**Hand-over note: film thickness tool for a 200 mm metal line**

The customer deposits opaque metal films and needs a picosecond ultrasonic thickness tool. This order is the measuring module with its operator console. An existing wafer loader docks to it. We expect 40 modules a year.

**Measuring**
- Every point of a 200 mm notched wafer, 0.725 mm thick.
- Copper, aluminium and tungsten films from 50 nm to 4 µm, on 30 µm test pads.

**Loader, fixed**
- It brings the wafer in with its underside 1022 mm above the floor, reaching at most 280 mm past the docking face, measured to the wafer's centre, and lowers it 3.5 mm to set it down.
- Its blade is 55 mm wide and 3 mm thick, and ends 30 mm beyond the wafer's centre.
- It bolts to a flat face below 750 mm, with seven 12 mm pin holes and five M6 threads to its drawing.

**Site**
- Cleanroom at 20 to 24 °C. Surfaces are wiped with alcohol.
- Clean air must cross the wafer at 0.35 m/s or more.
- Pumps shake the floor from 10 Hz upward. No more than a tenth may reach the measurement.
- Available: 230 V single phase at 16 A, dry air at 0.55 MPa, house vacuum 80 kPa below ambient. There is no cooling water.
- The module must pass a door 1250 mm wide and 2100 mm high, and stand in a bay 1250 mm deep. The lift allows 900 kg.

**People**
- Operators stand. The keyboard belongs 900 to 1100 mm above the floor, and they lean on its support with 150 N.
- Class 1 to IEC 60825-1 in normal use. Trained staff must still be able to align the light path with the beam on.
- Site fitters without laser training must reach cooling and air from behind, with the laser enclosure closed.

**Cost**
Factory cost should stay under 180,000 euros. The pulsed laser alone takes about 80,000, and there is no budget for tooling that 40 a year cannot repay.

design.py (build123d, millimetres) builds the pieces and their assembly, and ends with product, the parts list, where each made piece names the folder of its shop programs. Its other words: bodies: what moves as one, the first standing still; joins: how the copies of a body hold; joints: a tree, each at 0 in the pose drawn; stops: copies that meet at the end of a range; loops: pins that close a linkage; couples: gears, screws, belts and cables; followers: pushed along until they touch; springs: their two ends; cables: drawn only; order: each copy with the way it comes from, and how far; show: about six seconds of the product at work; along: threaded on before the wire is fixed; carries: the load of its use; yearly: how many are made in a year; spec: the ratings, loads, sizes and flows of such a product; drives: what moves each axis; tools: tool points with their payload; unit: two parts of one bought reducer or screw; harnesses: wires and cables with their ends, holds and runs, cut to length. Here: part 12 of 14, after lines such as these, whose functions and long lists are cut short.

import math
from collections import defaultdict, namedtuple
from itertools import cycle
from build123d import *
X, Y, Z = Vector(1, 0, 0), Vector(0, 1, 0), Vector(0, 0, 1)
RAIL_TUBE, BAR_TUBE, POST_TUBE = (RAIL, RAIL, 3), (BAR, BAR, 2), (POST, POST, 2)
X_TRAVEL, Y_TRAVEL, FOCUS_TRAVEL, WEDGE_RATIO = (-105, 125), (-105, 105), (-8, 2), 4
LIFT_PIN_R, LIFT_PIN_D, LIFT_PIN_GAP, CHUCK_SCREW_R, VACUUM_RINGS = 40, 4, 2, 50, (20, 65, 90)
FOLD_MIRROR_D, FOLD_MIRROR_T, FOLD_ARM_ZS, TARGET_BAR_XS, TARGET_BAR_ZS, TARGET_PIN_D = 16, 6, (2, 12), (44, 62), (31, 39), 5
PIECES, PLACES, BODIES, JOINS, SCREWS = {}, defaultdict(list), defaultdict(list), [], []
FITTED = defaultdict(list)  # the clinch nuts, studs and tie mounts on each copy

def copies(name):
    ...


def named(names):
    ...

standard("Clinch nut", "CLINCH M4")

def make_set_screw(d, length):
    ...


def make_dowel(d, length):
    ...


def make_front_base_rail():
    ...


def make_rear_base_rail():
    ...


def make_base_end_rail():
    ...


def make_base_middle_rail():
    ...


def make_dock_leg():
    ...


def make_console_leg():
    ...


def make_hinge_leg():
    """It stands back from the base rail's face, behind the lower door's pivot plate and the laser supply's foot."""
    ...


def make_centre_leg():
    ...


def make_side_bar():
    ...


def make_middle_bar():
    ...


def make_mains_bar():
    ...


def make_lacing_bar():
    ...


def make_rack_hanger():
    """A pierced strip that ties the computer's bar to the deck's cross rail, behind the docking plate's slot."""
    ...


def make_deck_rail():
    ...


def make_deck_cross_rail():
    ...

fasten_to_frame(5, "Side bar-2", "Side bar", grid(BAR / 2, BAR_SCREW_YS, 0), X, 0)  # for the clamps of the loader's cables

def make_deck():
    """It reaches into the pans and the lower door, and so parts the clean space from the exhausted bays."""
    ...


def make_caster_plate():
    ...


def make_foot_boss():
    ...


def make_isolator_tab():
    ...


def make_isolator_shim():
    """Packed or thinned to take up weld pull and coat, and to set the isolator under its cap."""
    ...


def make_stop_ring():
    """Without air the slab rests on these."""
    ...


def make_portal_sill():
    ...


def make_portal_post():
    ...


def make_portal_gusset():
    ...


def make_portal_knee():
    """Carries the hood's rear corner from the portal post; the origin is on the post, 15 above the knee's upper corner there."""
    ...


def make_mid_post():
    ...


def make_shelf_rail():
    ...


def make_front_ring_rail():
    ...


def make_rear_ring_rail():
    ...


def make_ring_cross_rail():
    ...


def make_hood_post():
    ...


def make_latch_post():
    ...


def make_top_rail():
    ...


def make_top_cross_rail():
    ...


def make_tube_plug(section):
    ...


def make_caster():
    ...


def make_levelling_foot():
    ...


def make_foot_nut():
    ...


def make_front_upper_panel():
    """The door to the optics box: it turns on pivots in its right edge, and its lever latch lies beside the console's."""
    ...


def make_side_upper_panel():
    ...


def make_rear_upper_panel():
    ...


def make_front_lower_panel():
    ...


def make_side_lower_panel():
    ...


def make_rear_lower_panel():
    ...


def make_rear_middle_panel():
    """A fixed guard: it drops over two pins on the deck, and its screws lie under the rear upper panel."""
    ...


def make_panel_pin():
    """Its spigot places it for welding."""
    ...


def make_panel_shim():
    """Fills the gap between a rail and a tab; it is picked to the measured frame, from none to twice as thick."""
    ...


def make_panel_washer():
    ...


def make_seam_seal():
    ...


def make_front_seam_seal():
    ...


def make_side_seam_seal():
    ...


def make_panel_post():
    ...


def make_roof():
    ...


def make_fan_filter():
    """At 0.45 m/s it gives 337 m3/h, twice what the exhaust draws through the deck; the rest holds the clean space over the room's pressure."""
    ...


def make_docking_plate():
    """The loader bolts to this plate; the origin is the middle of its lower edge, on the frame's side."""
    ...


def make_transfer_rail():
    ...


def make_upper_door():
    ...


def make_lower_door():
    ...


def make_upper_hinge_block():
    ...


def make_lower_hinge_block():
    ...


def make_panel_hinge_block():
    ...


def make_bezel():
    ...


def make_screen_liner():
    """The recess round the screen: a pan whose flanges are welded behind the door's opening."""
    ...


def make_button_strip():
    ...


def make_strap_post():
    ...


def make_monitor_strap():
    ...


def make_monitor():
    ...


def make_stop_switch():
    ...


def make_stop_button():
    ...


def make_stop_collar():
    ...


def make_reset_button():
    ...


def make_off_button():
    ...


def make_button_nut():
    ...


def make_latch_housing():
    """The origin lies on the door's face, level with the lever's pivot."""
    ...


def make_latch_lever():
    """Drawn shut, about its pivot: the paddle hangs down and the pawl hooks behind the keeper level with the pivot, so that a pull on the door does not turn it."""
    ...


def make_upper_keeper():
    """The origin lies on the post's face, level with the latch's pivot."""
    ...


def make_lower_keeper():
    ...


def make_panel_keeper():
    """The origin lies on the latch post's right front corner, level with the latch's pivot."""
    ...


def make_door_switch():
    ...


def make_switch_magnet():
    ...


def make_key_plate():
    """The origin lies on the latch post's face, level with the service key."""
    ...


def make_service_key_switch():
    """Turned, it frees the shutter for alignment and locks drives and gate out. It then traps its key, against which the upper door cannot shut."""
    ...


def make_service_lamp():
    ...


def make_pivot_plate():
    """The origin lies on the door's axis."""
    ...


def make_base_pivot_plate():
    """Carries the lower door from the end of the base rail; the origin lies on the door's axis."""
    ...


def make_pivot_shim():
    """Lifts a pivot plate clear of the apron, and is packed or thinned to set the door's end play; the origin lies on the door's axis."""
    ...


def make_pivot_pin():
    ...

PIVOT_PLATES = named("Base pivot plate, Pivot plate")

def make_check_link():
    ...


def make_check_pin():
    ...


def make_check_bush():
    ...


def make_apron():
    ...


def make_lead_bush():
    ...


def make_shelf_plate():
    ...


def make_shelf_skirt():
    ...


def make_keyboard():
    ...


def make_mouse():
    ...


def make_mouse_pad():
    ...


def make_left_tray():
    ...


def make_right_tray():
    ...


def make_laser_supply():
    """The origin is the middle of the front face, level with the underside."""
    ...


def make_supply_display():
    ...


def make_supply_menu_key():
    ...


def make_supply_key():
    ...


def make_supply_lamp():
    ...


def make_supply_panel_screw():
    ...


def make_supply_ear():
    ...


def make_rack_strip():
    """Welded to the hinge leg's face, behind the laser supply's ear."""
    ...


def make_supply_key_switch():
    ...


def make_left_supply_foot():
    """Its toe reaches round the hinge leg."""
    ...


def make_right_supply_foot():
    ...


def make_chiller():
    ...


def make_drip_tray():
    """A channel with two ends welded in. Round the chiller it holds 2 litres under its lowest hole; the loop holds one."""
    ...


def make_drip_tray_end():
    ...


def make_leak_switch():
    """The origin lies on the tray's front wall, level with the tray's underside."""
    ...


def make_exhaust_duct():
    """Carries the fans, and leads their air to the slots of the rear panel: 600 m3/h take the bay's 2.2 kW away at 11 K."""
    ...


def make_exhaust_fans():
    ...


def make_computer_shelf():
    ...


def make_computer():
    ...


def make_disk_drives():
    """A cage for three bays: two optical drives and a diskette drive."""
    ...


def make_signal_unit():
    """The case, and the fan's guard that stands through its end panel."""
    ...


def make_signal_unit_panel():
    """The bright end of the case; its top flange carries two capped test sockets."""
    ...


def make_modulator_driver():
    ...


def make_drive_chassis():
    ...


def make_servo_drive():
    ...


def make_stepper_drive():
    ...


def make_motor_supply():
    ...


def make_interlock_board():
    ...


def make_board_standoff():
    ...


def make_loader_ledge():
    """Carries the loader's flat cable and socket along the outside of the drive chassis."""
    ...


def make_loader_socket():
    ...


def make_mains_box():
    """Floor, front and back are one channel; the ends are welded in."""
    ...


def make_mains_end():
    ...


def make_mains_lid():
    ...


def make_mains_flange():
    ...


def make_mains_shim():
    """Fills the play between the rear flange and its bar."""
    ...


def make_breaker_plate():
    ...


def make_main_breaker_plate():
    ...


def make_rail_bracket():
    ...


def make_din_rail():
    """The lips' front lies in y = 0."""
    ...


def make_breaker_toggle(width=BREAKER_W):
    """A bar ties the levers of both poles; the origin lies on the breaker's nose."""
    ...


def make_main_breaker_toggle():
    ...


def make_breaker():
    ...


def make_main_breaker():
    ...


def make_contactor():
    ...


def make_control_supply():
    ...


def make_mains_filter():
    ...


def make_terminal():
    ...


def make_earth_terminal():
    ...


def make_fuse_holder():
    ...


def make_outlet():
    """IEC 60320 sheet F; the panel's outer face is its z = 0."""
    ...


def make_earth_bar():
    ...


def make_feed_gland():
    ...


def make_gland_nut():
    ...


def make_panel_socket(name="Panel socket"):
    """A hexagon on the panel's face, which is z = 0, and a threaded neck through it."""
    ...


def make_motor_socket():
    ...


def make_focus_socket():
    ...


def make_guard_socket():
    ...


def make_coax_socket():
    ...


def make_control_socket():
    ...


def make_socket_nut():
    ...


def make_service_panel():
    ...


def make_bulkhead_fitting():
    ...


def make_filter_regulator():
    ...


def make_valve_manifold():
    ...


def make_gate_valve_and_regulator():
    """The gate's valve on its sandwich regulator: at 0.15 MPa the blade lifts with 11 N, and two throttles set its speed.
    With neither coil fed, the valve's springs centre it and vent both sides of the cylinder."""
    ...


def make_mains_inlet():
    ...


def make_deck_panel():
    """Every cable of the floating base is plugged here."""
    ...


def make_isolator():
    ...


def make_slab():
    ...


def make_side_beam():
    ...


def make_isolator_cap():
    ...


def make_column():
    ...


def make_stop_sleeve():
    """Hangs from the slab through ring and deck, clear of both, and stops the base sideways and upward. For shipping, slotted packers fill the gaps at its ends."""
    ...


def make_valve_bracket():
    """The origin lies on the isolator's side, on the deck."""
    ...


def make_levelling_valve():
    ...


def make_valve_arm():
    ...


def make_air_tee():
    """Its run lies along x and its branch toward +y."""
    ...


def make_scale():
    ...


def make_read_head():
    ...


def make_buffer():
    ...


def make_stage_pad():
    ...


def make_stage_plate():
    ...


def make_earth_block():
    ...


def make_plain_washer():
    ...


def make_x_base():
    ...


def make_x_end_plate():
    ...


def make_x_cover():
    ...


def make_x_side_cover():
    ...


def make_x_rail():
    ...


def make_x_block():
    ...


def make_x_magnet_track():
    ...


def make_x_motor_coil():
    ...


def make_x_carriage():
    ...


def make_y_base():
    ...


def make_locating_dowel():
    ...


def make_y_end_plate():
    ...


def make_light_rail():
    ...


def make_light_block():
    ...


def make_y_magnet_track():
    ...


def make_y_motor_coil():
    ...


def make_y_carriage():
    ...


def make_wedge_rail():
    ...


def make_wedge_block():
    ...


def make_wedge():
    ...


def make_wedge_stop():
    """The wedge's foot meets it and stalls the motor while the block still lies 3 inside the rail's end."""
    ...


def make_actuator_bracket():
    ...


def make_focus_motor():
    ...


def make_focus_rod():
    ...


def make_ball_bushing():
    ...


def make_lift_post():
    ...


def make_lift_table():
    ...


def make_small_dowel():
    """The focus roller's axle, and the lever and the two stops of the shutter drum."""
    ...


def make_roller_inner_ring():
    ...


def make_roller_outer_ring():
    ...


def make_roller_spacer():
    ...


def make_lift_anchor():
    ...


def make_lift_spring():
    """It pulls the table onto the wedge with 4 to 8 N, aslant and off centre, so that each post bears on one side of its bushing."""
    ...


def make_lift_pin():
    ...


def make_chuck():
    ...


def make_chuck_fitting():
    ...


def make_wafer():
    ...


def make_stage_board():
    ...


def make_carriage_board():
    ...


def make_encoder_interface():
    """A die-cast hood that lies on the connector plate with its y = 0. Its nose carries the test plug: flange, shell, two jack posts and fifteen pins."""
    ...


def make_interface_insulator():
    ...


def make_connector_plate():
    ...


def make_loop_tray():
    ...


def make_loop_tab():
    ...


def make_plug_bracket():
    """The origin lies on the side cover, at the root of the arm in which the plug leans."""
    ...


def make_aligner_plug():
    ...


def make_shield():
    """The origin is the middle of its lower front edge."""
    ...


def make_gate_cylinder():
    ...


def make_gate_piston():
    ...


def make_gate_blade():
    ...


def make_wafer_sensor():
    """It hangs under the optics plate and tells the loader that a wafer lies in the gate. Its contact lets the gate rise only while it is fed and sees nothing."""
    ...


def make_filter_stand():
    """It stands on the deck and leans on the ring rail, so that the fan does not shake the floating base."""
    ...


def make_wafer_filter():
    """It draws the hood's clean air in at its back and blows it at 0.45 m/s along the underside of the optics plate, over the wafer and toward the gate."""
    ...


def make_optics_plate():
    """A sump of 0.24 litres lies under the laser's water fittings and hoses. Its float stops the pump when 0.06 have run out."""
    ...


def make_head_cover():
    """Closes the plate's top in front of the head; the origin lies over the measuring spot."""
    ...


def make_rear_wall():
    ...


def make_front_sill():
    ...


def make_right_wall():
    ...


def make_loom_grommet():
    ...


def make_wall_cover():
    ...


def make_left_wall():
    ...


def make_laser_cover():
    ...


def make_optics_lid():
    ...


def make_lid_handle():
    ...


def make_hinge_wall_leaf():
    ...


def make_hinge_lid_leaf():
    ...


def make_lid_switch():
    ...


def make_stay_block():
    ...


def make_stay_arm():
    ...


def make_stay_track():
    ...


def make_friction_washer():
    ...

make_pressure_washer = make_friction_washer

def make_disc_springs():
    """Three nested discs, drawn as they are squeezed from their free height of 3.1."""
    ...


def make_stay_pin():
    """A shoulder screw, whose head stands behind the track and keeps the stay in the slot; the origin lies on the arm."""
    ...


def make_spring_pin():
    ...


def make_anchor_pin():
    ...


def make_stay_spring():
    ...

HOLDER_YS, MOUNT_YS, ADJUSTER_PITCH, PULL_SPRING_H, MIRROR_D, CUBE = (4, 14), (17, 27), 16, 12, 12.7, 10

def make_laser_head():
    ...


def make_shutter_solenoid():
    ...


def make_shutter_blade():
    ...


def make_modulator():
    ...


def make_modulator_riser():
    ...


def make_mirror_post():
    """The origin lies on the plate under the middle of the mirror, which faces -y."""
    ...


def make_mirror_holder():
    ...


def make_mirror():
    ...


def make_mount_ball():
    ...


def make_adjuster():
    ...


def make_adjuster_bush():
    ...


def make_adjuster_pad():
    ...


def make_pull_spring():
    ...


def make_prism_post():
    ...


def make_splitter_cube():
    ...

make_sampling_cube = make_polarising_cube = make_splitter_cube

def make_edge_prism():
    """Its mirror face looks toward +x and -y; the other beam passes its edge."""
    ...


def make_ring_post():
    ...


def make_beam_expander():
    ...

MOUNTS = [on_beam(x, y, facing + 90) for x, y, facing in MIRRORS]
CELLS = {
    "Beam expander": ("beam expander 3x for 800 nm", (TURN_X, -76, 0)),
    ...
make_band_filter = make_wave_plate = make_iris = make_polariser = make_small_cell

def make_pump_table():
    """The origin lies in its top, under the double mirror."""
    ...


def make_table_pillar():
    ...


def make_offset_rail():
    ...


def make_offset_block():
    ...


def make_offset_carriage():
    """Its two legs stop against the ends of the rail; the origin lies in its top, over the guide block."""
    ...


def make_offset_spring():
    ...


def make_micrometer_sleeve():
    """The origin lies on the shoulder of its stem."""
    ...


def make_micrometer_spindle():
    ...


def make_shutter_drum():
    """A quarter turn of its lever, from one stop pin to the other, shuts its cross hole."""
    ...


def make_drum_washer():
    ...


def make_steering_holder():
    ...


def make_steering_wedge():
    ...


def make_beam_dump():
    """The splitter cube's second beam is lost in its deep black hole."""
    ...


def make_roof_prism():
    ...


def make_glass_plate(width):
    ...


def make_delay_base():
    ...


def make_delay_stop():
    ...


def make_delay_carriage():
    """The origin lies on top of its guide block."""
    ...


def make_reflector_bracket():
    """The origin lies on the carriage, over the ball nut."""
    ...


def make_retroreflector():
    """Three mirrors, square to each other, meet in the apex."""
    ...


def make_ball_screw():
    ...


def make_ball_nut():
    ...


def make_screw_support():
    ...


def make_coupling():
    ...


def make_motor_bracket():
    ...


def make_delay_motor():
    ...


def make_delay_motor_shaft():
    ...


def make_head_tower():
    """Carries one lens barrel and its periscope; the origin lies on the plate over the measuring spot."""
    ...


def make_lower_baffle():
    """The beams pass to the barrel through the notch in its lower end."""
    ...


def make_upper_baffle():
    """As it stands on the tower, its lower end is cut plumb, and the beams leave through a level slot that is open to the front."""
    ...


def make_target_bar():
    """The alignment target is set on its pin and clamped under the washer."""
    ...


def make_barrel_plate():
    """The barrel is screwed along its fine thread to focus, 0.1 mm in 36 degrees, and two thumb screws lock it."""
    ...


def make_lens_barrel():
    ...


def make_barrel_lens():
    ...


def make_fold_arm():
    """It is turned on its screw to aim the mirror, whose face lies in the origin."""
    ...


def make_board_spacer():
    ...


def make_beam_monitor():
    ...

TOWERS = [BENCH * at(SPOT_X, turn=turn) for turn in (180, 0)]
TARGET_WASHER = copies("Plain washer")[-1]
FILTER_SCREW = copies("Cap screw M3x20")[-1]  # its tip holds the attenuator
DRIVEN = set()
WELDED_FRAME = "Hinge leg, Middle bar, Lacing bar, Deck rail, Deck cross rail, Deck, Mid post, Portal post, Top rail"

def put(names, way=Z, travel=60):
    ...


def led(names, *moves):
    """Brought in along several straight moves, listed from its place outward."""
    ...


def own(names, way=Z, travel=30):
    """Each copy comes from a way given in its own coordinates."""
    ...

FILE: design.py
def screws(names, into=None, moves=()):
    """Drives the screws of these pieces that are not in yet, or only those that go into one piece; moves lead on to the open."""
    by_way = defaultdict(list)
    for s in SCREWS:
        if s.piece in named(names) and s.copy not in DRIVEN and into in (None, *s.into):
            DRIVEN.add(s.copy)
            by_way[tuple(round(v, 6) + 0 for v in s.place.z_axis.direction), s.length + s.sink + 1].append(s.copy)
    if moves:
        return [step for (way, travel), batch in by_way.items() for step in led(", ".join(batch), Vector(way) * travel, *moves)]
    return [{"put": batch, "from": list(way), "travel": travel} for (way, travel), batch in by_way.items()]


def fit(names, way=Z, travel=60):
    return put(names, way, travel) + screws(names)


def fittings(hosts, kind, *moves):
    """The small parts of one kind that these pieces carry; moves lead them to the open."""
    small = [copy for host in named(hosts) for copy in FITTED[host] if copy.startswith(kind)]
    return [step for copy in small for step in (led(copy, *moves) if moves else own(copy, -Z if copy.startswith(("Box stud", "Rivet nut")) else Z, 15))]


def saddles(hosts, *moves):
    """The screwed cable holds that these pieces carry."""
    small = ", ".join(copy for host in named(hosts) for copy in FITTED[host] if copy.startswith(("Tie saddle", "Loop clamp")))
    return (led(small, *moves) if moves else own(small, Z, 15)) + screws(small, moves=moves[1:])


def group(name, *steps):
    return [{"group": name, "steps": sum(steps, [])}]


def some(name, first, last):
    return ", ".join(copies(name)[first - 1:last])


def frame_steps():
    return [
        put("Front base rail"), put("Base end rail, Base middle rail"), put("Rear base rail", Y), put("Caster plate, Foot boss", -Z, 30),
        put("Dock leg, Hinge leg, Console leg, Centre leg"), put("Side bar, Middle bar-1", Z, 400), put("Mains bar", Z, 400), put("Middle bar-2", Z, 400), put("Lacing bar", Z, 400),
        put("Rack strip", -Y), put("Deck rail"), put("Deck cross rail"), put("Rack hanger", X), put("Deck"), put("Isolator tab, Stop ring, Portal sill, Mid post"), put("Portal post"),
        put("Portal gusset", X), put("Shelf rail", -Y), put("Front ring rail, Rear ring rail"), put("Portal knee", X), put("Ring cross rail-1"),
        put("Panel pin, Hood post, Latch post"), put("Ring cross rail-2", X), put("Top rail"), put("Top cross rail"), put("Panel post", Y),
        fittings(WELDED_FRAME, "Earth stud"), fittings(", ".join(FITTED), "Rivet nut"), fittings(WELDED_FRAME, "Tie mount"), fittings("Centre leg", "Tie mount", -Y * 80, -X * 600),
        screws("Side bar"), saddles("Deck"), own("Sill plug, Rail plug", Z, 15), fit("Caster", -Z), group("feet", put("Levelling foot"), put("Foot nut", Z, 150)), put("@feet", -Z, 140),
    ]


def bay_steps():
    feet = "Left supply foot, Right supply foot"
    return [
        *[group(sheet.lower(), put(sheet), fittings(sheet, "Clinch nut")) for sheet in ("Left tray", "Right tray")],
        led("@left tray", Z * 75, -X * 600), led("@right tray", Z * 75, X * 600), screws("Left tray, Right tray", "Base end rail"), fittings("Left tray", "Tie mount"),
        led(feet, Z * 5, -Y * 480), screws(feet, "Front base rail", [-Y * 60]), screws(feet, "Left tray"),
        put("Laser supply, Supply display, Supply menu key, Supply key switch, Supply key, Supply lamp, Supply panel screw, Supply ear", -Y, 500), screws(f"{feet}, Supply ear"),
        group("drives", put("Drive chassis"), put(some("Board standoff", 1, 6), -X, 20), fittings("Drive chassis", "Clinch nut"), led("Servo drive", -X * 10, Z * 200),
              put("Motor supply, Stepper drive", -Y, 260),
              screws("Drive chassis", "Servo drive"), screws("Drive chassis", "Drive chassis"), screws("Drive chassis", "Motor supply"), screws("Drive chassis", "Stepper drive"), fit("Interlock board", X, 30),
              fit("Loader ledge", X), fit("Loader socket", X), fittings("Loader ledge", "Ribbon clamp")),
        led("@drives", Z * 6, X * 360), screws("Drive chassis"), group("signal unit", fit("Signal unit, Signal unit panel")), led("@signal unit", Z * 6, X * 450),
        put("Modulator driver", -Y, 480), screws("Right tray"), fittings("Right tray", "Tie mount"),
        group("computer shelf", put("Computer shelf"), fittings("Computer shelf", "Tie mount")), led("@computer shelf", Z * 30, X * 560), screws("Computer shelf", "Side bar"),
        group("computer", put("Computer"), put("Disk drives", -Y, 200), screws("Computer")), put("@computer", -Y, 480), screws("Computer shelf", moves=[-Z * 60, -Y * 500]),
        group("mains box", put("Mains box"), own("Mains end", X), put("Mains flange", -Z), fittings("Mains box, Mains end", "Clinch nut"), fittings("Mains box", "Box stud"),
              put("Outlet, Feed gland, Control socket", Y), put("Gland nut, Socket nut-1", -Y, 15), fit("Earth bar", Z, 240),
              put("DIN rail-2", Z, 120), screws("DIN rail-2", moves=[-Y * 20, Z * 120]),
              group("breakers", put("Rail bracket"), fittings("Rail bracket", "Clinch nut"), fit("DIN rail-1", -Y),
                    *[put(f"Breaker-{k}, Breaker toggle-{k}", -Y, 10) for k in (1, 2, 3, 4)], put("Main breaker, Main breaker toggle", -Y, 10)),
              led("@breakers", Y * 30, Z * 240), screws("Rail bracket"),
              *[led(unit, -Y * 10, Z * 150) for unit in named("Contactor, Control supply, Mains filter, Terminal, Earth terminal")], put("Fuse holder", -Y),
              fit("Breaker plate, Main breaker plate", -Y), screws("Mains box"), own("Earth nut-1", Z, 15)),
        led("Mains shim", Z * 40, -Y * 330), led("@mains box", Z * 30, -Y * 330), screws("Mains flange-1, Mains bar-1"), screws("Mains flange-2", moves=[Y * 60, Z * 100, -X * 700]),
        group("chiller", put("Drip tray"), put("Drip tray end"), put("Leak switch-1"), screws("Drip tray", "Leak switch"), put("Chiller"), screws("Drip tray", "Chiller"), fittings("Chiller", "Tie mount")),
        put("@chiller", Y, 380), screws("Drip tray", moves=[Z * 50, Y * 350]),
        group("exhaust", put("Exhaust duct"), put("Exhaust fans", -Y), screws("Exhaust duct", "Exhaust fans")), put("@exhaust", Y, 100), screws("Exhaust duct"),
        group("deck panel", put("Deck panel"), put("Panel socket, Focus socket, Guard socket, Motor socket, Coax socket"), put(some("Socket nut", 2, 13), -Z)), put("@deck panel"), screws("Deck panel"),
        group("services", put("Service panel"), put("Bulkhead fitting", Y), fit("Mains inlet", Y, 70), put("Filter regulator", -Y), put("Valve manifold, Gate valve and regulator", -Y),
              screws("Gate valve and regulator"), screws("Service panel", "Filter regulator"), screws("Service panel", "Valve manifold")),
        put("@services", Y, 80), screws("Service panel"), own("Earth nut-2", Z, 15), led("Earth nut-3", -X * 15, Z * 100, -X * 600), led("Mains lid", Z * 30, -Y * 330), screws("Mains lid"),
    ]


def stage_steps():
    """Cradle and stage hang by eye bolts from a floor crane, whose boom enters the open hood over the ring rail and lowers them."""
    return [
        fit("Plain washer-9"), put("Isolator"), put("Isolator shim"), screws("Isolator tab-2, Isolator tab-4", moves=[-X * 100]),
        *[screws(some("Isolator tab", k, k + 1), moves=[way * 150]) for k, way in zip((1, 3, 5, 7), cycle((-Y, Y)))], fit("Air tee"),
        *[group(f"valve {k}", put(f"Valve bracket-{k}"), own(f"Levelling valve-{k}", Y), screws(f"Valve bracket-{k}", "Levelling valve")) for k in (1, 2, 3)],
        put("@valve 1", Z, 150), put("@valve 2", Z, 150), screws(some("Valve bracket", 1, 2)),
        group("cradle", put("Slab"), put("Side beam"), screws("Slab"), put("Isolator cap"), screws("Side beam")), led("@cradle", Z * 310, -X * 1100), screws("Isolator cap"),
        *[led(pair, -Z * 85, way * 300 - Y * 12) + screws(pair, moves=[-Z * 35, way * 300]) for pair, way in ((some("Stop sleeve", 1, 2), -X), (some("Stop sleeve", 3, 4), X))],
        fittings("Side beam, Isolator cap, Slab", "Tie mount"), saddles("Slab, Side beam"),
        own(some("Valve arm", 1, 2), Y, 40), screws(some("Valve arm", 1, 2)), put("Stage pad"),
        group("stage", put("Stage plate"), fit("X base"), fit("Earth block"), fit(some("Plain washer", 1, 4)), fittings("Stage plate", "Tie mount"), saddles("Stage plate"), put("Scale-1"),
              put("X magnet track, X motor coil"), screws("X magnet track"), fit("X rail"), put("X block", X, 320),
              group("x carriage", put("X carriage"), put("Read head-1", -Z), screws("X carriage", "Read head")), put("@x carriage"), screws("X carriage"),
              own("X end plate", X), screws("X end plate"), own(some("Buffer", 1, 2), Z, 10), fit("X cover"), own("X side cover", Y), screws("X side cover"),
              fit("Connector plate", Y), *[fit(f"Encoder interface-{k}, Interface insulator-{k}", Y) for k in (1, 2)],
              put(some("Locating dowel", 1, 2)), fit("Y base"), put(some("Board spacer", 5, 8), -Z, 20), fit("Carriage board", -Z, 20),
              fittings("Y base", "Tie mount", -Z * 40, Y * 200), saddles("Y base", -Z * 40, Y * 200),
              group("loop tray", put("Loop tray"), fittings("Loop tray", ("Clinch nut", "Tie mount")), saddles("Loop tray")), put("@loop tray", -X), screws("Loop tray"),
              put("Scale-2"), put("Y magnet track, Y motor coil"), screws("Y magnet track"),
              fit(some("Light rail", 1, 2)), put(some("Light block", 1, 4), Y, 300),
              group("y carriage", put("Y carriage"), put("Ball bushing"), put("Lift anchor-1", X), fit("Wedge rail"), put("Wedge block", -Y), put("Wedge stop"),
                    put("Read head-2", -Z), screws("Y carriage", "Read head")), put("@y carriage"), screws("Y carriage"),
              own("Y end plate", Y), screws("Y end plate"), own(some("Buffer", 3, 4), Z, 10),
              group("loop tab", put("Loop tab"), fittings("Loop tab", "Clinch nut"), saddles("Loop tab")), put("@loop tab"), screws("Loop tab"),
              fittings("Y carriage", "Tie mount"), fit("Wedge"),
              group("focus drive", put("Actuator bracket"), put("Focus motor, Focus rod", Y), screws("Actuator bracket", "Focus motor")), put("@focus drive", Y, 30), screws("Actuator bracket"),
              put("Lift pin"),
              group("lift table", put("Lift table"), put("Lift post", -Z), put("Lift anchor-2", X), put("Roller inner ring, Roller outer ring", -Z), put("Roller spacer", -Z), put("Small dowel-1", X, 30)),
              put("@lift table", Z, 80), put("Lift spring", X),
              group("chuck", put("Chuck"), put("Chuck fitting", -Z)), put("@chuck"), screws("Chuck")),
        led("@stage", Z * 270, -X * 1050), screws("Stage plate", moves=[Z * 270, -X * 1000]), put("Wafer", Z, 20),
        led(some("Board spacer", 1, 4), Z * 20, -X * 900), led("Stage board", Z * 20, -X * 900), screws("Stage board", moves=[-X * 900]), fit("Plain washer-5"), led("Plain washer-6", -Y * 20, Z * 200),
        screws("Plain washer-6", moves=[-Y * 20, Z * 200]), put("@valve 3", -Y, 40), screws("Valve bracket"), own("Valve arm-3", Y, 40), screws("Valve arm"),
        led("Plug bracket", -Y * 5, X * 250), screws("Plug bracket", moves=[X * 250]), led("Aligner plug", Z * 14, X * 250),
        group("shield", put("Shield"), put("Gate cylinder, Gate piston", Z, 140), screws("Shield", "Gate cylinder"), fit("Gate blade"), fittings("Shield", "Tie mount")),
        put("@shield", Z, 200), screws("Shield"),
        group("wafer filter", put("Filter stand"), put("Wafer filter", X), screws("Filter stand", "Wafer filter")), led("@wafer filter", X * 26, Z * 330, -X * 450),
        screws("Filter stand", "Deck", [-X * 60]), screws("Filter stand", moves=[Z * 60, -X * 100]),
        put("Column"),
    ]


def optics_steps():
    mounts = [
        step for k in range(1, len(MOUNTS) + 1) for step in (
            group(f"mount {k}", put(f"Mirror post-{k}"), own(some("Adjuster bush", 2 * k - 1, 2 * k)), own(some("Adjuster", 2 * k - 1, 2 * k)),
                  group(f"holder {k}", put(f"Mirror holder-{k}"), own(some("Adjuster pad", 2 * k - 1, 2 * k))),
                  put(f"Mount ball-{k}", -MOUNTS[k - 1].y_axis.direction, 20), put(f"@holder {k}", -MOUNTS[k - 1].y_axis.direction, 30),
                  own(f"Mirror-{k}", -Z), own(f"Pull spring-{k}"), screws(f"Pull spring-{k}")),
            put(f"@mount {k}", Z, 150))
    ]
    heads = [
        step for k in (1, 2) for step in (
            *[group(f"fold {n}", put(f"Fold arm-{n}"), own(f"Fold mirror-{n}", -Z, 10)) for n in (2 * k - 1, 2 * k)],
            group(f"head {k}", put(f"Head tower-{k}"), own(f"Barrel plate-{k}", -Y), own(f"Lens barrel-{k}", -Z, 60), own(some("Thumb screw", 11 + 2 * k, 12 + 2 * k), Z, 15),
                  own(f"Barrel lens-{k}", Z, 110), own(f"Lower baffle-{k}, Upper baffle-{k}", -Y), *[put(f"@fold {n}", -TOWERS[k - 1].y_axis.direction) for n in (2 * k - 1, 2 * k)],
                  *[put("@target bar", -Y)] * (k == 2), screws(f"Head tower-{k}")),
            put(f"@head {k}", Z, 200))
    ]
    pump = [
        group("offset slide", put("Offset rail, Offset block"), fit("Offset carriage"), put("Roof prism-2"), put("Offset spring", -Y, 20)),
        group("pump table", put("Pump table"), put("@offset slide"), screws("Pump table", "Offset rail"), put("Micrometer sleeve, Micrometer spindle", Y, 20), own("Set screw-1", Z, 10),
              put(some("Small dowel", 3, 4)), group("drum", put("Shutter drum"), own("Small dowel-2")), put("@drum"), fit("Drum washer", -Z), fit("Beam dump"),
              fit("Steering holder"), own("Steering wedge", Z, 7), put(some("Set screw", 2, 3)), put("Polarising cube, Splitter cube-1, Roof prism-1, Double mirror, Arm wave plate")),
        put("Table pillar"), put("@pump table", Z, 150), screws("Pump table"),
    ]
    return [
        group("optics", put("Optics plate"), put(some("Locating dowel", 3, 6)), screws("Optics plate", "Optics plate"), fit("Wafer sensor", -Z), fit(some("Plain washer", 7, 8)),
              fittings("Optics plate", "Tie mount"), group("front sill", put("Front sill"), fittings("Front sill", "Clinch nut")), put("@front sill"), screws("Front sill"), fit("Prism post, Pickoff post"),
              group("target bar", put("Target bar"), put("Target pin", -Z, 20), fit(TARGET_WASHER), screws("Target bar")), *heads, screws("Optics plate", "Head tower"), fit("Head cover"),
              *[group(f"plug {k}", put(f"Turning plug-{k}"), own(f"Rod mirror-{k}", -Z), screws(f"Turning plug-{k}")) for k in (1, 2, 3)],
              group("microscope", put("Microscope block"), put("Objective", -Z), put("@plug 2", -Y), own("Lock screw-2"), put("Splitter cube-2"), own("Vision lamp"),
                    fit("Microscope cover, Objective cover", -Y), own("Jack screw, Jack nut", Z, 15)),
              put("@microscope", Z, 200), screws("Microscope block"),
              group("delay line", put("Delay base"), fit("Light rail-3"), put("Light block-5", X, 200), fit("Delay stop"), own(some("Buffer", 5, 6), Z, 10),
                    group("delay slide", put("Delay carriage"), put("Ball screw, Ball nut", X, 320), screws("Ball nut"),
                          own("Screw support", X, 50), put("Coupling", X)),
                    put("@delay slide", Z, 100), screws("Delay carriage, Screw support"),
                    group("delay drive", put("Motor bracket"), put("Delay motor, Delay motor shaft", X), screws("Motor bracket", "Delay motor")), put("@delay drive", X), screws("Motor bracket, Coupling")),
              put("@delay line", Z, 150), screws("Delay base"),
              group("reflector", put("Reflector bracket"), put("Retroreflector", Z, 80), screws("Reflector bracket", "Retroreflector")), put("@reflector", Z, 150), screws("Reflector bracket"),
              fit("Laser head", Z, 150), led("Shutter solenoid, Shutter blade", X * 5 + Z * 0.1, Z * 150), screws("Shutter solenoid"), fit("Modulator riser", Z, 150), fit("Modulator", Z, 100),
              put("Sampling cube, Edge prism"), fit("Ring post", Z, 150), own(", ".join([*CELLS, "Band filter", "Beam monitor"]), Z, 11), *mounts, screws("Mirror post"), *pump,
              group("pickoff", put("Pickoff block"), put("Half mirror", -X - Y, 10)), put("@pickoff"), screws("Pickoff block"),
              put("Lens post", Z, 150), put(some("Plain washer", 11, 12), Z, 150), screws("Lens post"), own("Lens cell", Z, 15), own(some("Thumb screw", 1, 12), Z, 15), fit("Sensor pedestal"),
              group("position sensor", put("Sensor arm"), put("Attenuator", -X), own(FILTER_SCREW), put("Sensor cube"), put("@plug 1", -X), own("Lock screw-1"), screws("Sensor cube")),
              put("@position sensor", Z, 150), screws("Sensor arm"), own("Position sensor", Z, 15),
              group("detector", put("Detector bracket"), put(some("Board standoff", 7, 10), X, 20), fit("Detector board", -X)), put("@detector", Z, 150), screws("Detector bracket"),
              fit("Vision box"), group("camera", put("Camera block"), put("@plug 3", X), own("Camera lens"), own("Camera"), own(some("Lock screw", 3, 4))), put("@camera"), screws("Camera block"),
              group("stay", put("Right wall"), fittings("Right wall", ("Clinch nut", "Tie mount", "Wire clip")), screws("Right wall", "Right wall"), put("Wall cover", X), screws("Right wall", "Wall cover"),
                    put("Stay block", -X), screws("Right wall", "Stay block"), put("Anchor pin", -X), put("Lid switch-1", -X), screws("Right wall", "Lid switch"),
                    put(some("Board standoff", 11, 14), X, 20), put("Amplifier card", -X), put(some("Board spacer", 9, 12), -X), fit("Card shield", -X), put("Friction washer-1", -X),
                    group("stay arm", put("Stay arm"), put("Spring pin", -X)), put("@stay arm", -X), put("Friction washer-2", -X), put("Pressure washer", -X),
                    fit("Disc springs", -X), put("Stay spring")),
              put("@stay", X, 80), screws("Right wall"), group("rear wall", put("Rear wall"), put("Loom grommet", Y, 20), fittings("Rear wall", ("Clinch nut", "Wire clip", "Tie mount")), screws("Rear wall", "Rear wall")),
              put("@rear wall", Z, 200), screws("Rear wall"),
              group("lid", put("Optics lid"), fittings("Optics lid", ("Clinch nut", "Box stud", "Wire clip", "Switch magnet")), own("Earth nut-9", Z, 15),
                    put("Hinge wall leaf, Hinge lid leaf", -Z), put("Stay track", -Z), put("Lid handle", -Y), screws("Optics lid, Hinge lid leaf")), put("@lid", Z, 200), screws("Hinge wall leaf"),
              put("Stay pin", -X, 560), put("Leak switch-2", Z, 200), group("left wall", put("Left wall"), put("Lid switch-2", X), screws("Left wall", "Lid switch")), put("@left wall", -X), screws("Left wall")),
        led("@optics", Z * 65, X * 1100), screws("Optics plate"), led("Earth nut-8", -X * 15, -Y * 120, X * 100),
        group("laser cover", put("Laser cover"), fittings("Laser cover", "Switch magnet")), led("@laser cover", Z * 170, -X * 600), screws("Laser cover"),
    ]


def skin_steps():
    return [
        fit("Docking plate", X), fit("Transfer rail", X),
        group("roof", put("Roof"), put("Fan filter", -Z), screws("Roof", "Fan filter")), put("@roof", Z, 150), put(some("Panel washer", 5, 10)), screws("Roof"),
        group("service key", put("Key plate"), put("Service key switch, Service lamp", -Y), put(some("Button nut", 4, 5), Y)), put("@service key", -Y, 100), screws("Key plate"),
        fit("Upper keeper, Lower keeper", -Y), fit(some("Door switch", 1, 2), -Y), put(some("Panel shim", 7, 12), -Y), put("Pivot shim", -Y), fittings("Shelf rail", "Tie mount", Y * 5, Z * 40, -Y * 100),
        *[group(f"pivot {k}", put(plate), own(f"Pivot pin-{k}")) for k, plate in enumerate(PIVOT_PLATES, 1)],
        *[group(f"check {k}", put(f"Check link-{k}"), own(f"Check pin-{k}"), own(f"Check bush-{k}", -Z)) for k in (1, 2, 3)],
        group("lower door", put("Lower door"), put("Lower hinge block", Y, 90), fittings("Lower door", ("Earth stud", "Switch magnet")), put("Latch housing-2, Latch lever-2", -Y), put("@pivot 1", -Z), put("@pivot 2"), put("@check 2")),
        put("@lower door", -Y, 100), screws("Base pivot plate", moves=[Z * 10, -Y * 25, X * 45, Z * 500, Y * 150, -X * 200]),
        screws("Pivot plate-1, Check bush-2", moves=[X * 200, Y * 70, X * 400, -Y * 150]),
        group("shelf", put("Apron"), put("Shelf plate-1", -Y), put("Shelf skirt"), put("Shelf plate-2"), put("Lead bush", -Y)), put("@shelf", -Y), screws("Apron", "Front ring rail"),
        screws("Apron", moves=[-Z * 40, X * 50, Y * 40, X * 400, -Y * 150]), put("@check 1"), screws("Check bush-1"),
        group("upper door", put("Upper door"), put("Upper hinge block, Screen liner, Strap post", Y), put("Button strip", -Y), fittings("Upper door", ("Earth stud", "Switch magnet")),
              fittings("Upper door, Screen liner", "Tie mount"), put("Bezel", -Y), screws("Upper door"),
              put("Stop collar", -Y), put("Stop switch, Stop button", -Y), put("Reset button, Off button", -Y), put(some("Button nut", 1, 3), Y),
              put("Monitor", Y, 80), fit("Monitor strap", Y), put("@pivot 3", -Z), put("@pivot 4")),
        led("@upper door", Z * 12, -Y * 150), screws("Pivot plate-3"), screws("Pivot plate-2", moves=[Z * 60, Y * 100, -X * 200]), put("Latch housing-1, Latch lever-1", -Y),
        put("Keyboard, Mouse pad"), put("Mouse"), led("Earth nut-4", -Y * 15, -Z * 60, Y * 100, -X * 200), own("Earth nut-5", Z, 15),
        led("Earth nut-6", X * 15, Y * 100, -X * 200), led("Earth nut-7", Y * 30, X * 100, Z * 130, Y * 300, -X * 300),
        put(some("Panel shim", 1, 2), -Y), put(some("Panel shim", 3, 4), -X), put(some("Panel shim", 5, 6), X),
        fit("Side lower panel", -X), fit("Front lower panel", -Y), led("Rear middle panel", Z * 20, Y * 80), screws("Rear middle panel"),
        put("Rear lower panel", Y), put(some("Panel washer", 1, 4), Y), screws("Rear lower panel"), put("Front seam seal", -Y), put("Side seam seal", -X), put("Seam seal-1", Y), put("Seam seal-2", Y),
        group("optics door", put("Front upper panel"), put("Panel hinge block", Y), fittings("Front upper panel", "Switch magnet"),
              put("Latch housing-3, Latch lever-3", -Y), put("@pivot 5", -Z), put("@pivot 6")),
        led("@optics door", Z * 12, -Y * 150), screws("Pivot plate-5"), screws("Pivot plate-4", moves=[Z * 60, Y * 100, X * 200]), put("@check 3"), screws("Check bush-3"),
        group("panel keeper", put("Panel keeper"), fit("Door switch-3", -Y)), led("@panel keeper", X * 10, Z * 60, Y * 100, X * 600), screws("Panel keeper", moves=[Y * 100, X * 560]),
        led("Side upper panel-1", Z * 10, -X * 60), put("Side upper panel-2", X), screws("Side upper panel"),
        led("Rear upper panel", Z * 10, Y * 80), screws("Rear upper panel"),
    ]


ORDER = sum(frame_steps() + bay_steps() + stage_steps() + optics_steps() + skin_steps(), [])


def joint(name, kind, on, moves, place, axis, span=None, **more):
    return {"name": name, "type": kind, "on": on, "moves": moves, "at": list(place.position), "axis": list(axis), **({"range": list(span)} if span else {}), **more}


PINS_TOUCH, WAFER_LIFT = LIFT_PIN_GAP * WEDGE_RATIO, -FOCUS_TRAVEL[0] - LIFT_PIN_GAP


def placed(name, piece):
    return [place * piece for place in PLACES[name]]


if __name__ == "__main__":
    assembly = Compound(children=[
        *placed("Front base rail", make_front_base_rail()),  # Front base rail
        *placed("Rear base rail", make_rear_base_rail()),  # Rear base rail
        *placed("Base end rail", make_base_end_rail()),  # Base end rail
        *placed("Base middle rail", make_base_middle_rail()),  # Base middle rail
        *placed("Dock leg", make_dock_leg()),  # Dock leg
        *placed("Hinge leg", make_hinge_leg()),  # Hinge leg
        *placed("Console leg", make_console_leg()),  # Console leg
        *placed("Centre leg", make_centre_leg()),  # Centre leg
        *placed("Side bar", make_side_bar()),  # Side bar
        *placed("Middle bar", make_middle_bar()),  # Middle bar
        *placed("Mains bar", make_mains_bar()),  # Mains bar
        *placed("Lacing bar", make_lacing_bar()),  # Lacing bar
        *placed("Deck rail", make_deck_rail()),  # Deck rail
        *placed("Deck cross rail", make_deck_cross_rail()),  # Deck cross rail
        *placed("Rack hanger", make_rack_hanger()),  # Rack hanger
        *placed("Deck", make_deck()),  # Deck
        *placed("Caster plate", make_caster_plate()),  # Caster plate
        *placed("Foot boss", make_foot_boss()),  # Foot boss
        *placed("Isolator tab", make_isolator_tab()),  # Isolator tab
        *placed("Isolator shim", make_isolator_shim()),  # Isolator shim
        *placed("Stop ring", make_stop_ring()),  # Stop ring
        *placed("Portal sill", make_portal_sill()),  # Portal sill
        *placed("Portal post", make_portal_post()),  # Portal post
        *placed("Portal gusset", make_portal_gusset()),  # Portal gusset
        *placed("Portal knee", make_portal_knee()),  # Portal knee
        *placed("Mid post", make_mid_post()),  # Mid post
        *placed("Shelf rail", make_shelf_rail()),  # Shelf rail
        *placed("Front ring rail", make_front_ring_rail()),  # Front ring rail
        *placed("Rear ring rail", make_rear_ring_rail()),  # Rear ring rail
        *placed("Ring cross rail", make_ring_cross_rail()),  # Ring cross rail
        *placed("Hood post", make_hood_post()),  # Hood post
        *placed("Latch post", make_latch_post()),  # Latch post
        *placed("Top rail", make_top_rail()),  # Top rail
        *placed("Top cross rail", make_top_cross_rail()),  # Top cross rail
        *placed("Sill plug", make_tube_plug(BAR_TUBE)),  # Sill plug
        *placed("Rail plug", make_tube_plug(POST_TUBE)),  # Rail plug
        *placed("Caster", make_caster()),  # Caster
        *placed("Levelling foot", make_levelling_foot()),  # Levelling foot
        *placed("Foot nut", make_foot_nut()),  # Foot nut
        *placed("Front upper panel", make_front_upper_panel()),  # Front upper panel
        *placed("Side upper panel", make_side_upper_panel()),  # Side upper panel
        *placed("Rear upper panel", make_rear_upper_panel()),  # Rear upper panel
        *placed("Front lower panel", make_front_lower_panel()),  # Front lower panel
        *placed("Side lower panel", make_side_lower_panel()),  # Side lower panel
        *placed("Rear lower panel", make_rear_lower_panel()),  # Rear lower panel
        *placed("Rear middle panel", make_rear_middle_panel()),  # Rear middle panel
        *placed("Panel pin", make_panel_pin()),  # Panel pin
        *placed("Panel shim", make_panel_shim()),  # Panel shim
        *placed("Panel washer", make_panel_washer()),  # Panel washer
        *placed("Seam seal", make_seam_seal()),  # Seam seal
        *placed("Front seam seal", make_front_seam_seal()),  # Front seam seal
        *placed("Side seam seal", make_side_seam_seal()),  # Side seam seal
        *placed("Panel post", make_panel_post()),  # Panel post
        *placed("Roof", make_roof()),  # Roof
        *placed("Fan filter", make_fan_filter()),  # Fan filter
        *placed("Docking plate", make_docking_plate()),  # Docking plate
        *placed("Transfer rail", make_transfer_rail()),  # Transfer rail
        *placed("Upper door", make_upper_door()),  # Upper door
        *placed("Lower door", make_lower_door()),  # Lower door
        *placed("Upper hinge block", make_upper_hinge_block()),  # Upper hinge block
        *placed("Lower hinge block", make_lower_hinge_block()),  # Lower hinge block
        *placed("Panel hinge block", make_panel_hinge_block()),  # Panel hinge block
        *placed("Bezel", make_bezel()),  # Bezel
        *placed("Screen liner", make_screen_liner()),  # Screen liner
        *placed("Button strip", make_button_strip()),  # Button strip
        *placed("Strap post", make_strap_post()),  # Strap post
        *placed("Monitor strap", make_monitor_strap()),  # Monitor strap
        *placed("Monitor", make_monitor()),  # Monitor
        *placed("Stop collar", make_stop_collar()),  # Stop collar
        *placed("Stop switch", make_stop_switch()),  # Stop switch
        *placed("Stop button", make_stop_button()),  # Stop button
        *placed("Reset button", make_reset_button()),  # Reset button
        *placed("Off button", make_off_button()),  # Off button
        *placed("Button nut", make_button_nut()),  # Button nut
        *placed("Latch housing", make_latch_housing()),  # Latch housing
        *placed("Latch lever", make_latch_lever()),  # Latch lever
        *placed("Upper keeper", make_upper_keeper()),  # Upper keeper
        *placed("Lower keeper", make_lower_keeper()),  # Lower keeper
        *placed("Panel keeper", make_panel_keeper()),  # Panel keeper
        *placed("Door switch", make_door_switch()),  # Door switch
        *placed("Switch magnet", make_switch_magnet()),  # Switch magnet
        *placed("Key plate", make_key_plate()),  # Key plate
        *placed("Service key switch", make_service_key_switch()),  # Service key switch
        *placed("Service lamp", make_service_lamp()),  # Service lamp
        *placed("Pivot plate", make_pivot_plate()),  # Pivot plate
        *placed("Base pivot plate", make_base_pivot_plate()),  # Base pivot plate
        *placed("Pivot shim", make_pivot_shim()),  # Pivot shim
        *placed("Pivot pin", make_pivot_pin()),  # Pivot pin
        *placed("Check bush", make_check_bush()),  # Check bush
        *placed("Check link", make_check_link()),  # Check link
        *placed("Check pin", make_check_pin()),  # Check pin
        *placed("Apron", make_apron()),  # Apron
        *placed("Lead bush", make_lead_bush()),  # Lead bush
        *placed("Shelf plate", make_shelf_plate()),  # Shelf plate
        *placed("Shelf skirt", make_shelf_skirt()),  # Shelf skirt
        *placed("Keyboard", make_keyboard()),  # Keyboard
        *placed("Mouse pad", make_mouse_pad()),  # Mouse pad
        *placed("Mouse", make_mouse()),  # Mouse
        *placed("Left tray", make_left_tray()),  # Left tray
        *placed("Right tray", make_right_tray()),  # Right tray
        *placed("Laser supply", make_laser_supply()),  # Laser supply
        *placed("Supply display", make_supply_display()),  # Supply display
        *placed("Supply menu key", make_supply_menu_key()),  # Supply menu key
        *placed("Supply key switch", make_supply_key_switch()),  # Supply key switch
        *placed("Supply key", make_supply_key()),  # Supply key
        *placed("Supply lamp", make_supply_lamp()),  # Supply lamp
        *placed("Supply panel screw", make_supply_panel_screw()),  # Supply panel screw
        *placed("Supply ear", make_supply_ear()),  # Supply ear
        *placed("Rack strip", make_rack_strip()),  # Rack strip
        *placed("Left supply foot", make_left_supply_foot()),  # Left supply foot
        *placed("Right supply foot", make_right_supply_foot()),  # Right supply foot
        *placed("Chiller", make_chiller()),  # Chiller
        *placed("Drip tray", make_drip_tray()),  # Drip tray
        *placed("Drip tray end", make_drip_tray_end()),  # Drip tray end
        *placed("Leak switch", make_leak_switch()),  # Leak switch
        *placed("Exhaust duct", make_exhaust_duct()),  # Exhaust duct
        *placed("Exhaust fans", make_exhaust_fans()),  # Exhaust fans
        *placed("Computer shelf", make_computer_shelf()),  # Computer shelf
        *placed("Computer", make_computer()),  # Computer
        *placed("Disk drives", make_disk_drives()),  # Disk drives
        *placed("Signal unit", make_signal_unit()),  # Signal unit
        *placed("Signal unit panel", make_signal_unit_panel()),  # Signal unit panel
        *placed("Modulator driver", make_modulator_driver()),  # Modulator driver
        *placed("Drive chassis", make_drive_chassis()),  # Drive chassis
        *placed("Servo drive", make_servo_drive()),  # Servo drive
        *placed("Stepper drive", make_stepper_drive()),  # Stepper drive
        *placed("Motor supply", make_motor_supply()),  # Motor supply
        *placed("Interlock board", make_interlock_board()),  # Interlock board
        *placed("Board standoff", make_board_standoff()),  # Board standoff
        *placed("Loader ledge", make_loader_ledge()),  # Loader ledge
        *placed("Loader socket", make_loader_socket()),  # Loader socket
        *placed("Mains box", make_mains_box()),  # Mains box
        *placed("Mains end", make_mains_end()),  # Mains end
        *placed("Mains lid", make_mains_lid()),  # Mains lid
        *placed("Mains flange", make_mains_flange()),  # Mains flange
        *placed("Mains shim", make_mains_shim()),  # Mains shim
        *placed("Breaker plate", make_breaker_plate()),  # Breaker plate
        *placed("Main breaker plate", make_main_breaker_plate()),  # Main breaker plate
        *placed("Rail bracket", make_rail_bracket()),  # Rail bracket
        *placed("DIN rail", make_din_rail()),  # DIN rail
        *placed("Breaker", make_breaker()),  # Breaker
        *placed("Main breaker", make_main_breaker()),  # Main breaker
        *placed("Breaker toggle", make_breaker_toggle()),  # Breaker toggle
        *placed("Main breaker toggle", make_main_breaker_toggle()),  # Main breaker toggle
        *placed("Contactor", make_contactor()),  # Contactor
        *placed("Control supply", make_control_supply()),  # Control supply
        *placed("Mains filter", make_mains_filter()),  # Mains filter
        *placed("Terminal", make_terminal()),  # Terminal
        *placed("Fuse holder", make_fuse_holder()),  # Fuse holder
        *placed("Earth terminal", make_earth_terminal()),  # Earth terminal
        *placed("Earth bar", make_earth_bar()),  # Earth bar
        *placed("Outlet", make_outlet()),  # Outlet
        *placed("Feed gland", make_feed_gland()),  # Feed gland
        *placed("Gland nut", make_gland_nut()),  # Gland nut
        *placed("Control socket", make_control_socket()),  # Control socket
        *placed("Socket nut", make_socket_nut()),  # Socket nut
        *placed("Service panel", make_service_panel()),  # Service panel
        *placed("Bulkhead fitting", make_bulkhead_fitting()),  # Bulkhead fitting
        *placed("Filter regulator", make_filter_regulator()),  # Filter regulator
        *placed("Valve manifold", make_valve_manifold()),  # Valve manifold
        *placed("Gate valve and regulator", make_gate_valve_and_regulator()),  # Gate valve and regulator
        *placed("Mains inlet", make_mains_inlet()),  # Mains inlet
        *placed("Deck panel", make_deck_panel()),  # Deck panel
        *placed("Panel socket", make_panel_socket()),  # Panel socket
        *placed("Motor socket", make_motor_socket()),  # Motor socket
        *placed("Focus socket", make_focus_socket()),  # Focus socket
        *placed("Guard socket", make_guard_socket()),  # Guard socket
        *placed("Coax socket", make_coax_socket()),  # Coax socket
        *placed("Isolator", make_isolator()),  # Isolator
        *placed("Slab", make_slab()),  # Slab
        *placed("Side beam", make_side_beam()),  # Side beam
        *placed("Isolator cap", make_isolator_cap()),  # Isolator cap
        *placed("Column", make_column()),  # Column
        *placed("Stop sleeve", make_stop_sleeve()),  # Stop sleeve
        *placed("Levelling valve", make_levelling_valve()),  # Levelling valve
        *placed("Valve bracket", make_valve_bracket()),  # Valve bracket
        *placed("Valve arm", make_valve_arm()),  # Valve arm
        *placed("Air tee", make_air_tee()),  # Air tee
        *placed("Stage pad", make_stage_pad()),  # Stage pad
        *placed("Stage plate", make_stage_plate()),  # Stage plate
        *placed("Earth block", make_earth_block()),  # Earth block
        *placed("Plain washer", make_plain_washer()),  # Plain washer
        *placed("X base", make_x_base()),  # X base
        *placed("X end plate", make_x_end_plate()),  # X end plate
        *placed("X cover", make_x_cover()),  # X cover
        *placed("X side cover", make_x_side_cover()),  # X side cover
        *placed("X rail", make_x_rail()),  # X rail

        *placed("X block", make_x_block()),  # X block
        *placed("X magnet track", make_x_magnet_track()),  # X magnet track
        *placed("X motor coil", make_x_motor_coil()),  # X motor coil
        *placed("X carriage", make_x_carriage()),  # X carriage
        *placed("Y base", make_y_base()),  # Y base
        *placed("Locating dowel", make_locating_dowel()),  # Locating dowel
        *placed("Y end plate", make_y_end_plate()),  # Y end plate
        *placed("Light rail", make_light_rail()),  # Light rail
        *placed("Light block", make_light_block()),  # Light block
        *placed("Y magnet track", make_y_magnet_track()),  # Y magnet track
        *placed("Y motor coil", make_y_motor_coil()),  # Y motor coil
        *placed("Y carriage", make_y_carriage()),  # Y carriage
        *placed("Scale", make_scale()),  # Scale
        *placed("Read head", make_read_head()),  # Read head
        *placed("Buffer", make_buffer()),  # Buffer
        *placed("Wedge rail", make_wedge_rail()),  # Wedge rail
        *placed("Wedge block", make_wedge_block()),  # Wedge block
        *placed("Wedge", make_wedge()),  # Wedge
        *placed("Wedge stop", make_wedge_stop()),  # Wedge stop
        *placed("Actuator bracket", make_actuator_bracket()),  # Actuator bracket
        *placed("Focus motor", make_focus_motor()),  # Focus motor
        *placed("Focus rod", make_focus_rod()),  # Focus rod
        *placed("Ball bushing", make_ball_bushing()),  # Ball bushing
        *placed("Lift pin", make_lift_pin()),  # Lift pin
        *placed("Lift table", make_lift_table()),  # Lift table
        *placed("Lift post", make_lift_post()),  # Lift post
        *placed("Lift anchor", make_lift_anchor()),  # Lift anchor
        *placed("Lift spring", make_lift_spring()),  # Lift spring
        *placed("Roller spacer", make_roller_spacer()),  # Roller spacer
        *placed("Small dowel", make_small_dowel()),  # Small dowel
        *placed("Roller inner ring", make_roller_inner_ring()),  # Roller inner ring
        *placed("Roller outer ring", make_roller_outer_ring()),  # Roller outer ring
        *placed("Chuck", make_chuck()),  # Chuck
        *placed("Chuck fitting", make_chuck_fitting()),  # Chuck fitting
        *placed("Wafer", make_wafer()),  # Wafer
        *placed("Stage board", make_stage_board()),  # Stage board
        *placed("Carriage board", make_carriage_board()),  # Carriage board
        *placed("Board spacer", make_board_spacer()),  # Board spacer
        *placed("Connector plate", make_connector_plate()),  # Connector plate
        *placed("Encoder interface", make_encoder_interface()),  # Encoder interface
        *placed("Interface insulator", make_interface_insulator()),  # Interface insulator
        *placed("Loop tray", make_loop_tray()),  # Loop tray
        *placed("Loop tab", make_loop_tab()),  # Loop tab
        *placed("Plug bracket", make_plug_bracket()),  # Plug bracket
        *placed("Aligner plug", make_aligner_plug()),  # Aligner plug
        *placed("Shield", make_shield()),  # Shield
        *placed("Filter stand", make_filter_stand()),  # Filter stand
        *placed("Wafer filter", make_wafer_filter()),  # Wafer filter
        *placed("Gate cylinder", make_gate_cylinder()),  # Gate cylinder
        *placed("Gate piston", make_gate_piston()),  # Gate piston
        *placed("Gate blade", make_gate_blade()),  # Gate blade
        *placed("Wafer sensor", make_wafer_sensor()),  # Wafer sensor
        *placed("Optics plate", make_optics_plate()),  # Optics plate
        *placed("Head cover", make_head_cover()),  # Head cover
        *placed("Rear wall", make_rear_wall()),  # Rear wall
        *placed("Front sill", make_front_sill()),  # Front sill
        *placed("Right wall", make_right_wall()),  # Right wall
        *placed("Wall cover", make_wall_cover()),  # Wall cover
        *placed("Loom grommet", make_loom_grommet()),  # Loom grommet
        *placed("Left wall", make_left_wall()),  # Left wall
        *placed("Laser cover", make_laser_cover()),  # Laser cover
        *placed("Optics lid", make_optics_lid()),  # Optics lid
        *placed("Lid handle", make_lid_handle()),  # Lid handle
        *placed("Hinge wall leaf", make_hinge_wall_leaf()),  # Hinge wall leaf
        *placed("Hinge lid leaf", make_hinge_lid_leaf()),  # Hinge lid leaf
        *placed("Lid switch", make_lid_switch()),  # Lid switch
        *placed("Stay block", make_stay_block()),  # Stay block
        *placed("Stay arm", make_stay_arm()),  # Stay arm
        *placed("Stay track", make_stay_track()),  # Stay track
        *placed("Friction washer", make_friction_washer()),  # Friction washer
        *placed("Pressure washer", make_pressure_washer()),  # Pressure washer
        *placed("Disc springs", make_disc_springs()),  # Disc springs
        *placed("Stay pin", make_stay_pin()),  # Stay pin
        *placed("Spring pin", make_spring_pin()),  # Spring pin
        *placed("Anchor pin", make_anchor_pin()),  # Anchor pin
        *placed("Stay spring", make_stay_spring()),  # Stay spring
        *placed("Laser head", make_laser_head()),  # Laser head
        *placed("Shutter solenoid", make_shutter_solenoid()),  # Shutter solenoid
        *placed("Shutter blade", make_shutter_blade()),  # Shutter blade
        *placed("Modulator", make_modulator()),  # Modulator
        *placed("Modulator riser", make_modulator_riser()),  # Modulator riser
        *placed("Mirror post", make_mirror_post()),  # Mirror post
        *placed("Mirror holder", make_mirror_holder()),  # Mirror holder
        *placed("Mirror", make_mirror()),  # Mirror
        *placed("Mount ball", make_mount_ball()),  # Mount ball
        *placed("Adjuster", make_adjuster()),  # Adjuster
        *placed("Adjuster bush", make_adjuster_bush()),  # Adjuster bush
        *placed("Adjuster pad", make_adjuster_pad()),  # Adjuster pad
        *placed("Pull spring", make_pull_spring()),  # Pull spring
        *placed("Prism post", make_prism_post()),  # Prism post
        *placed("Sampling cube", make_sampling_cube()),  # Sampling cube
        *placed("Splitter cube", make_splitter_cube()),  # Splitter cube
        *placed("Edge prism", make_edge_prism()),  # Edge prism
        *placed("Ring post", make_ring_post()),  # Ring post
        *placed("Beam expander", make_beam_expander()),  # Beam expander
        *placed("Band filter", make_band_filter()),  # Band filter
        *placed("Wave plate", make_wave_plate()),  # Wave plate
        *placed("Beam monitor", make_beam_monitor()),  # Beam monitor
        *placed("Iris", make_iris()),  # Iris
        *placed("Polariser", make_polariser()),  # Polariser
        *placed("Pump table", make_pump_table()),  # Pump table
        *placed("Table pillar", make_table_pillar()),  # Table pillar
        *placed("Offset rail", make_offset_rail()),  # Offset rail
        *placed("Offset block", make_offset_block()),  # Offset block
        *placed("Offset carriage", make_offset_carriage()),  # Offset carriage
        *placed("Offset spring", make_offset_spring()),  # Offset spring
        *placed("Micrometer sleeve", make_micrometer_sleeve()),  # Micrometer sleeve
        *placed("Micrometer spindle", make_micrometer_spindle()),  # Micrometer spindle
        *placed("Set screw", make_set_screw(3, 4)),  # Set screw
        *placed("Shutter drum", make_shutter_drum()),  # Shutter drum
        *placed("Drum washer", make_drum_washer()),  # Drum washer
        *placed("Steering holder", make_steering_holder()),  # Steering holder
        *placed("Steering wedge", make_steering_wedge()),  # Steering wedge
        *placed("Beam dump", make_beam_dump()),  # Beam dump
        *placed("Polarising cube", make_polarising_cube()),  # Polarising cube
        *placed("Roof prism", make_roof_prism()),  # Roof prism
        *placed("Double mirror", make_glass_plate(14)),  # Double mirror
        *placed("Arm wave plate", make_glass_plate(CUBE)),  # Arm wave plate
        *placed("Delay base", make_delay_base()),  # Delay base
        *placed("Delay stop", make_delay_stop()),  # Delay stop
        *placed("Delay carriage", make_delay_carriage()),  # Delay carriage
        *placed("Reflector bracket", make_reflector_bracket()),  # Reflector bracket
        *placed("Retroreflector", make_retroreflector()),  # Retroreflector
        *placed("Ball screw", make_ball_screw()),  # Ball screw
        *placed("Ball nut", make_ball_nut()),  # Ball nut
        *placed("Screw support", make_screw_support()),  # Screw support
        *placed("Coupling", make_coupling()),  # Coupling
        *placed("Motor bracket", make_motor_bracket()),  # Motor bracket
        *placed("Delay motor", make_delay_motor()),  # Delay motor
        *placed("Delay motor shaft", make_delay_motor_shaft()),  # Delay motor shaft
        *placed("Head tower", make_head_tower()),  # Head tower
        *placed("Barrel plate", make_barrel_plate()),  # Barrel plate
        *placed("Lens barrel", make_lens_barrel()),  # Lens barrel
        *placed("Barrel lens", make_barrel_lens()),  # Barrel lens
        *placed("Lower baffle", make_lower_baffle()),  # Lower baffle
        *placed("Upper baffle", make_upper_baffle()),  # Upper baffle
        *placed("Target bar", make_target_bar()),  # Target bar
        *placed("Target pin", make_dowel(TARGET_PIN_D, 20)),  # Target pin
        *placed("Fold arm", make_fold_arm()),  # Fold arm
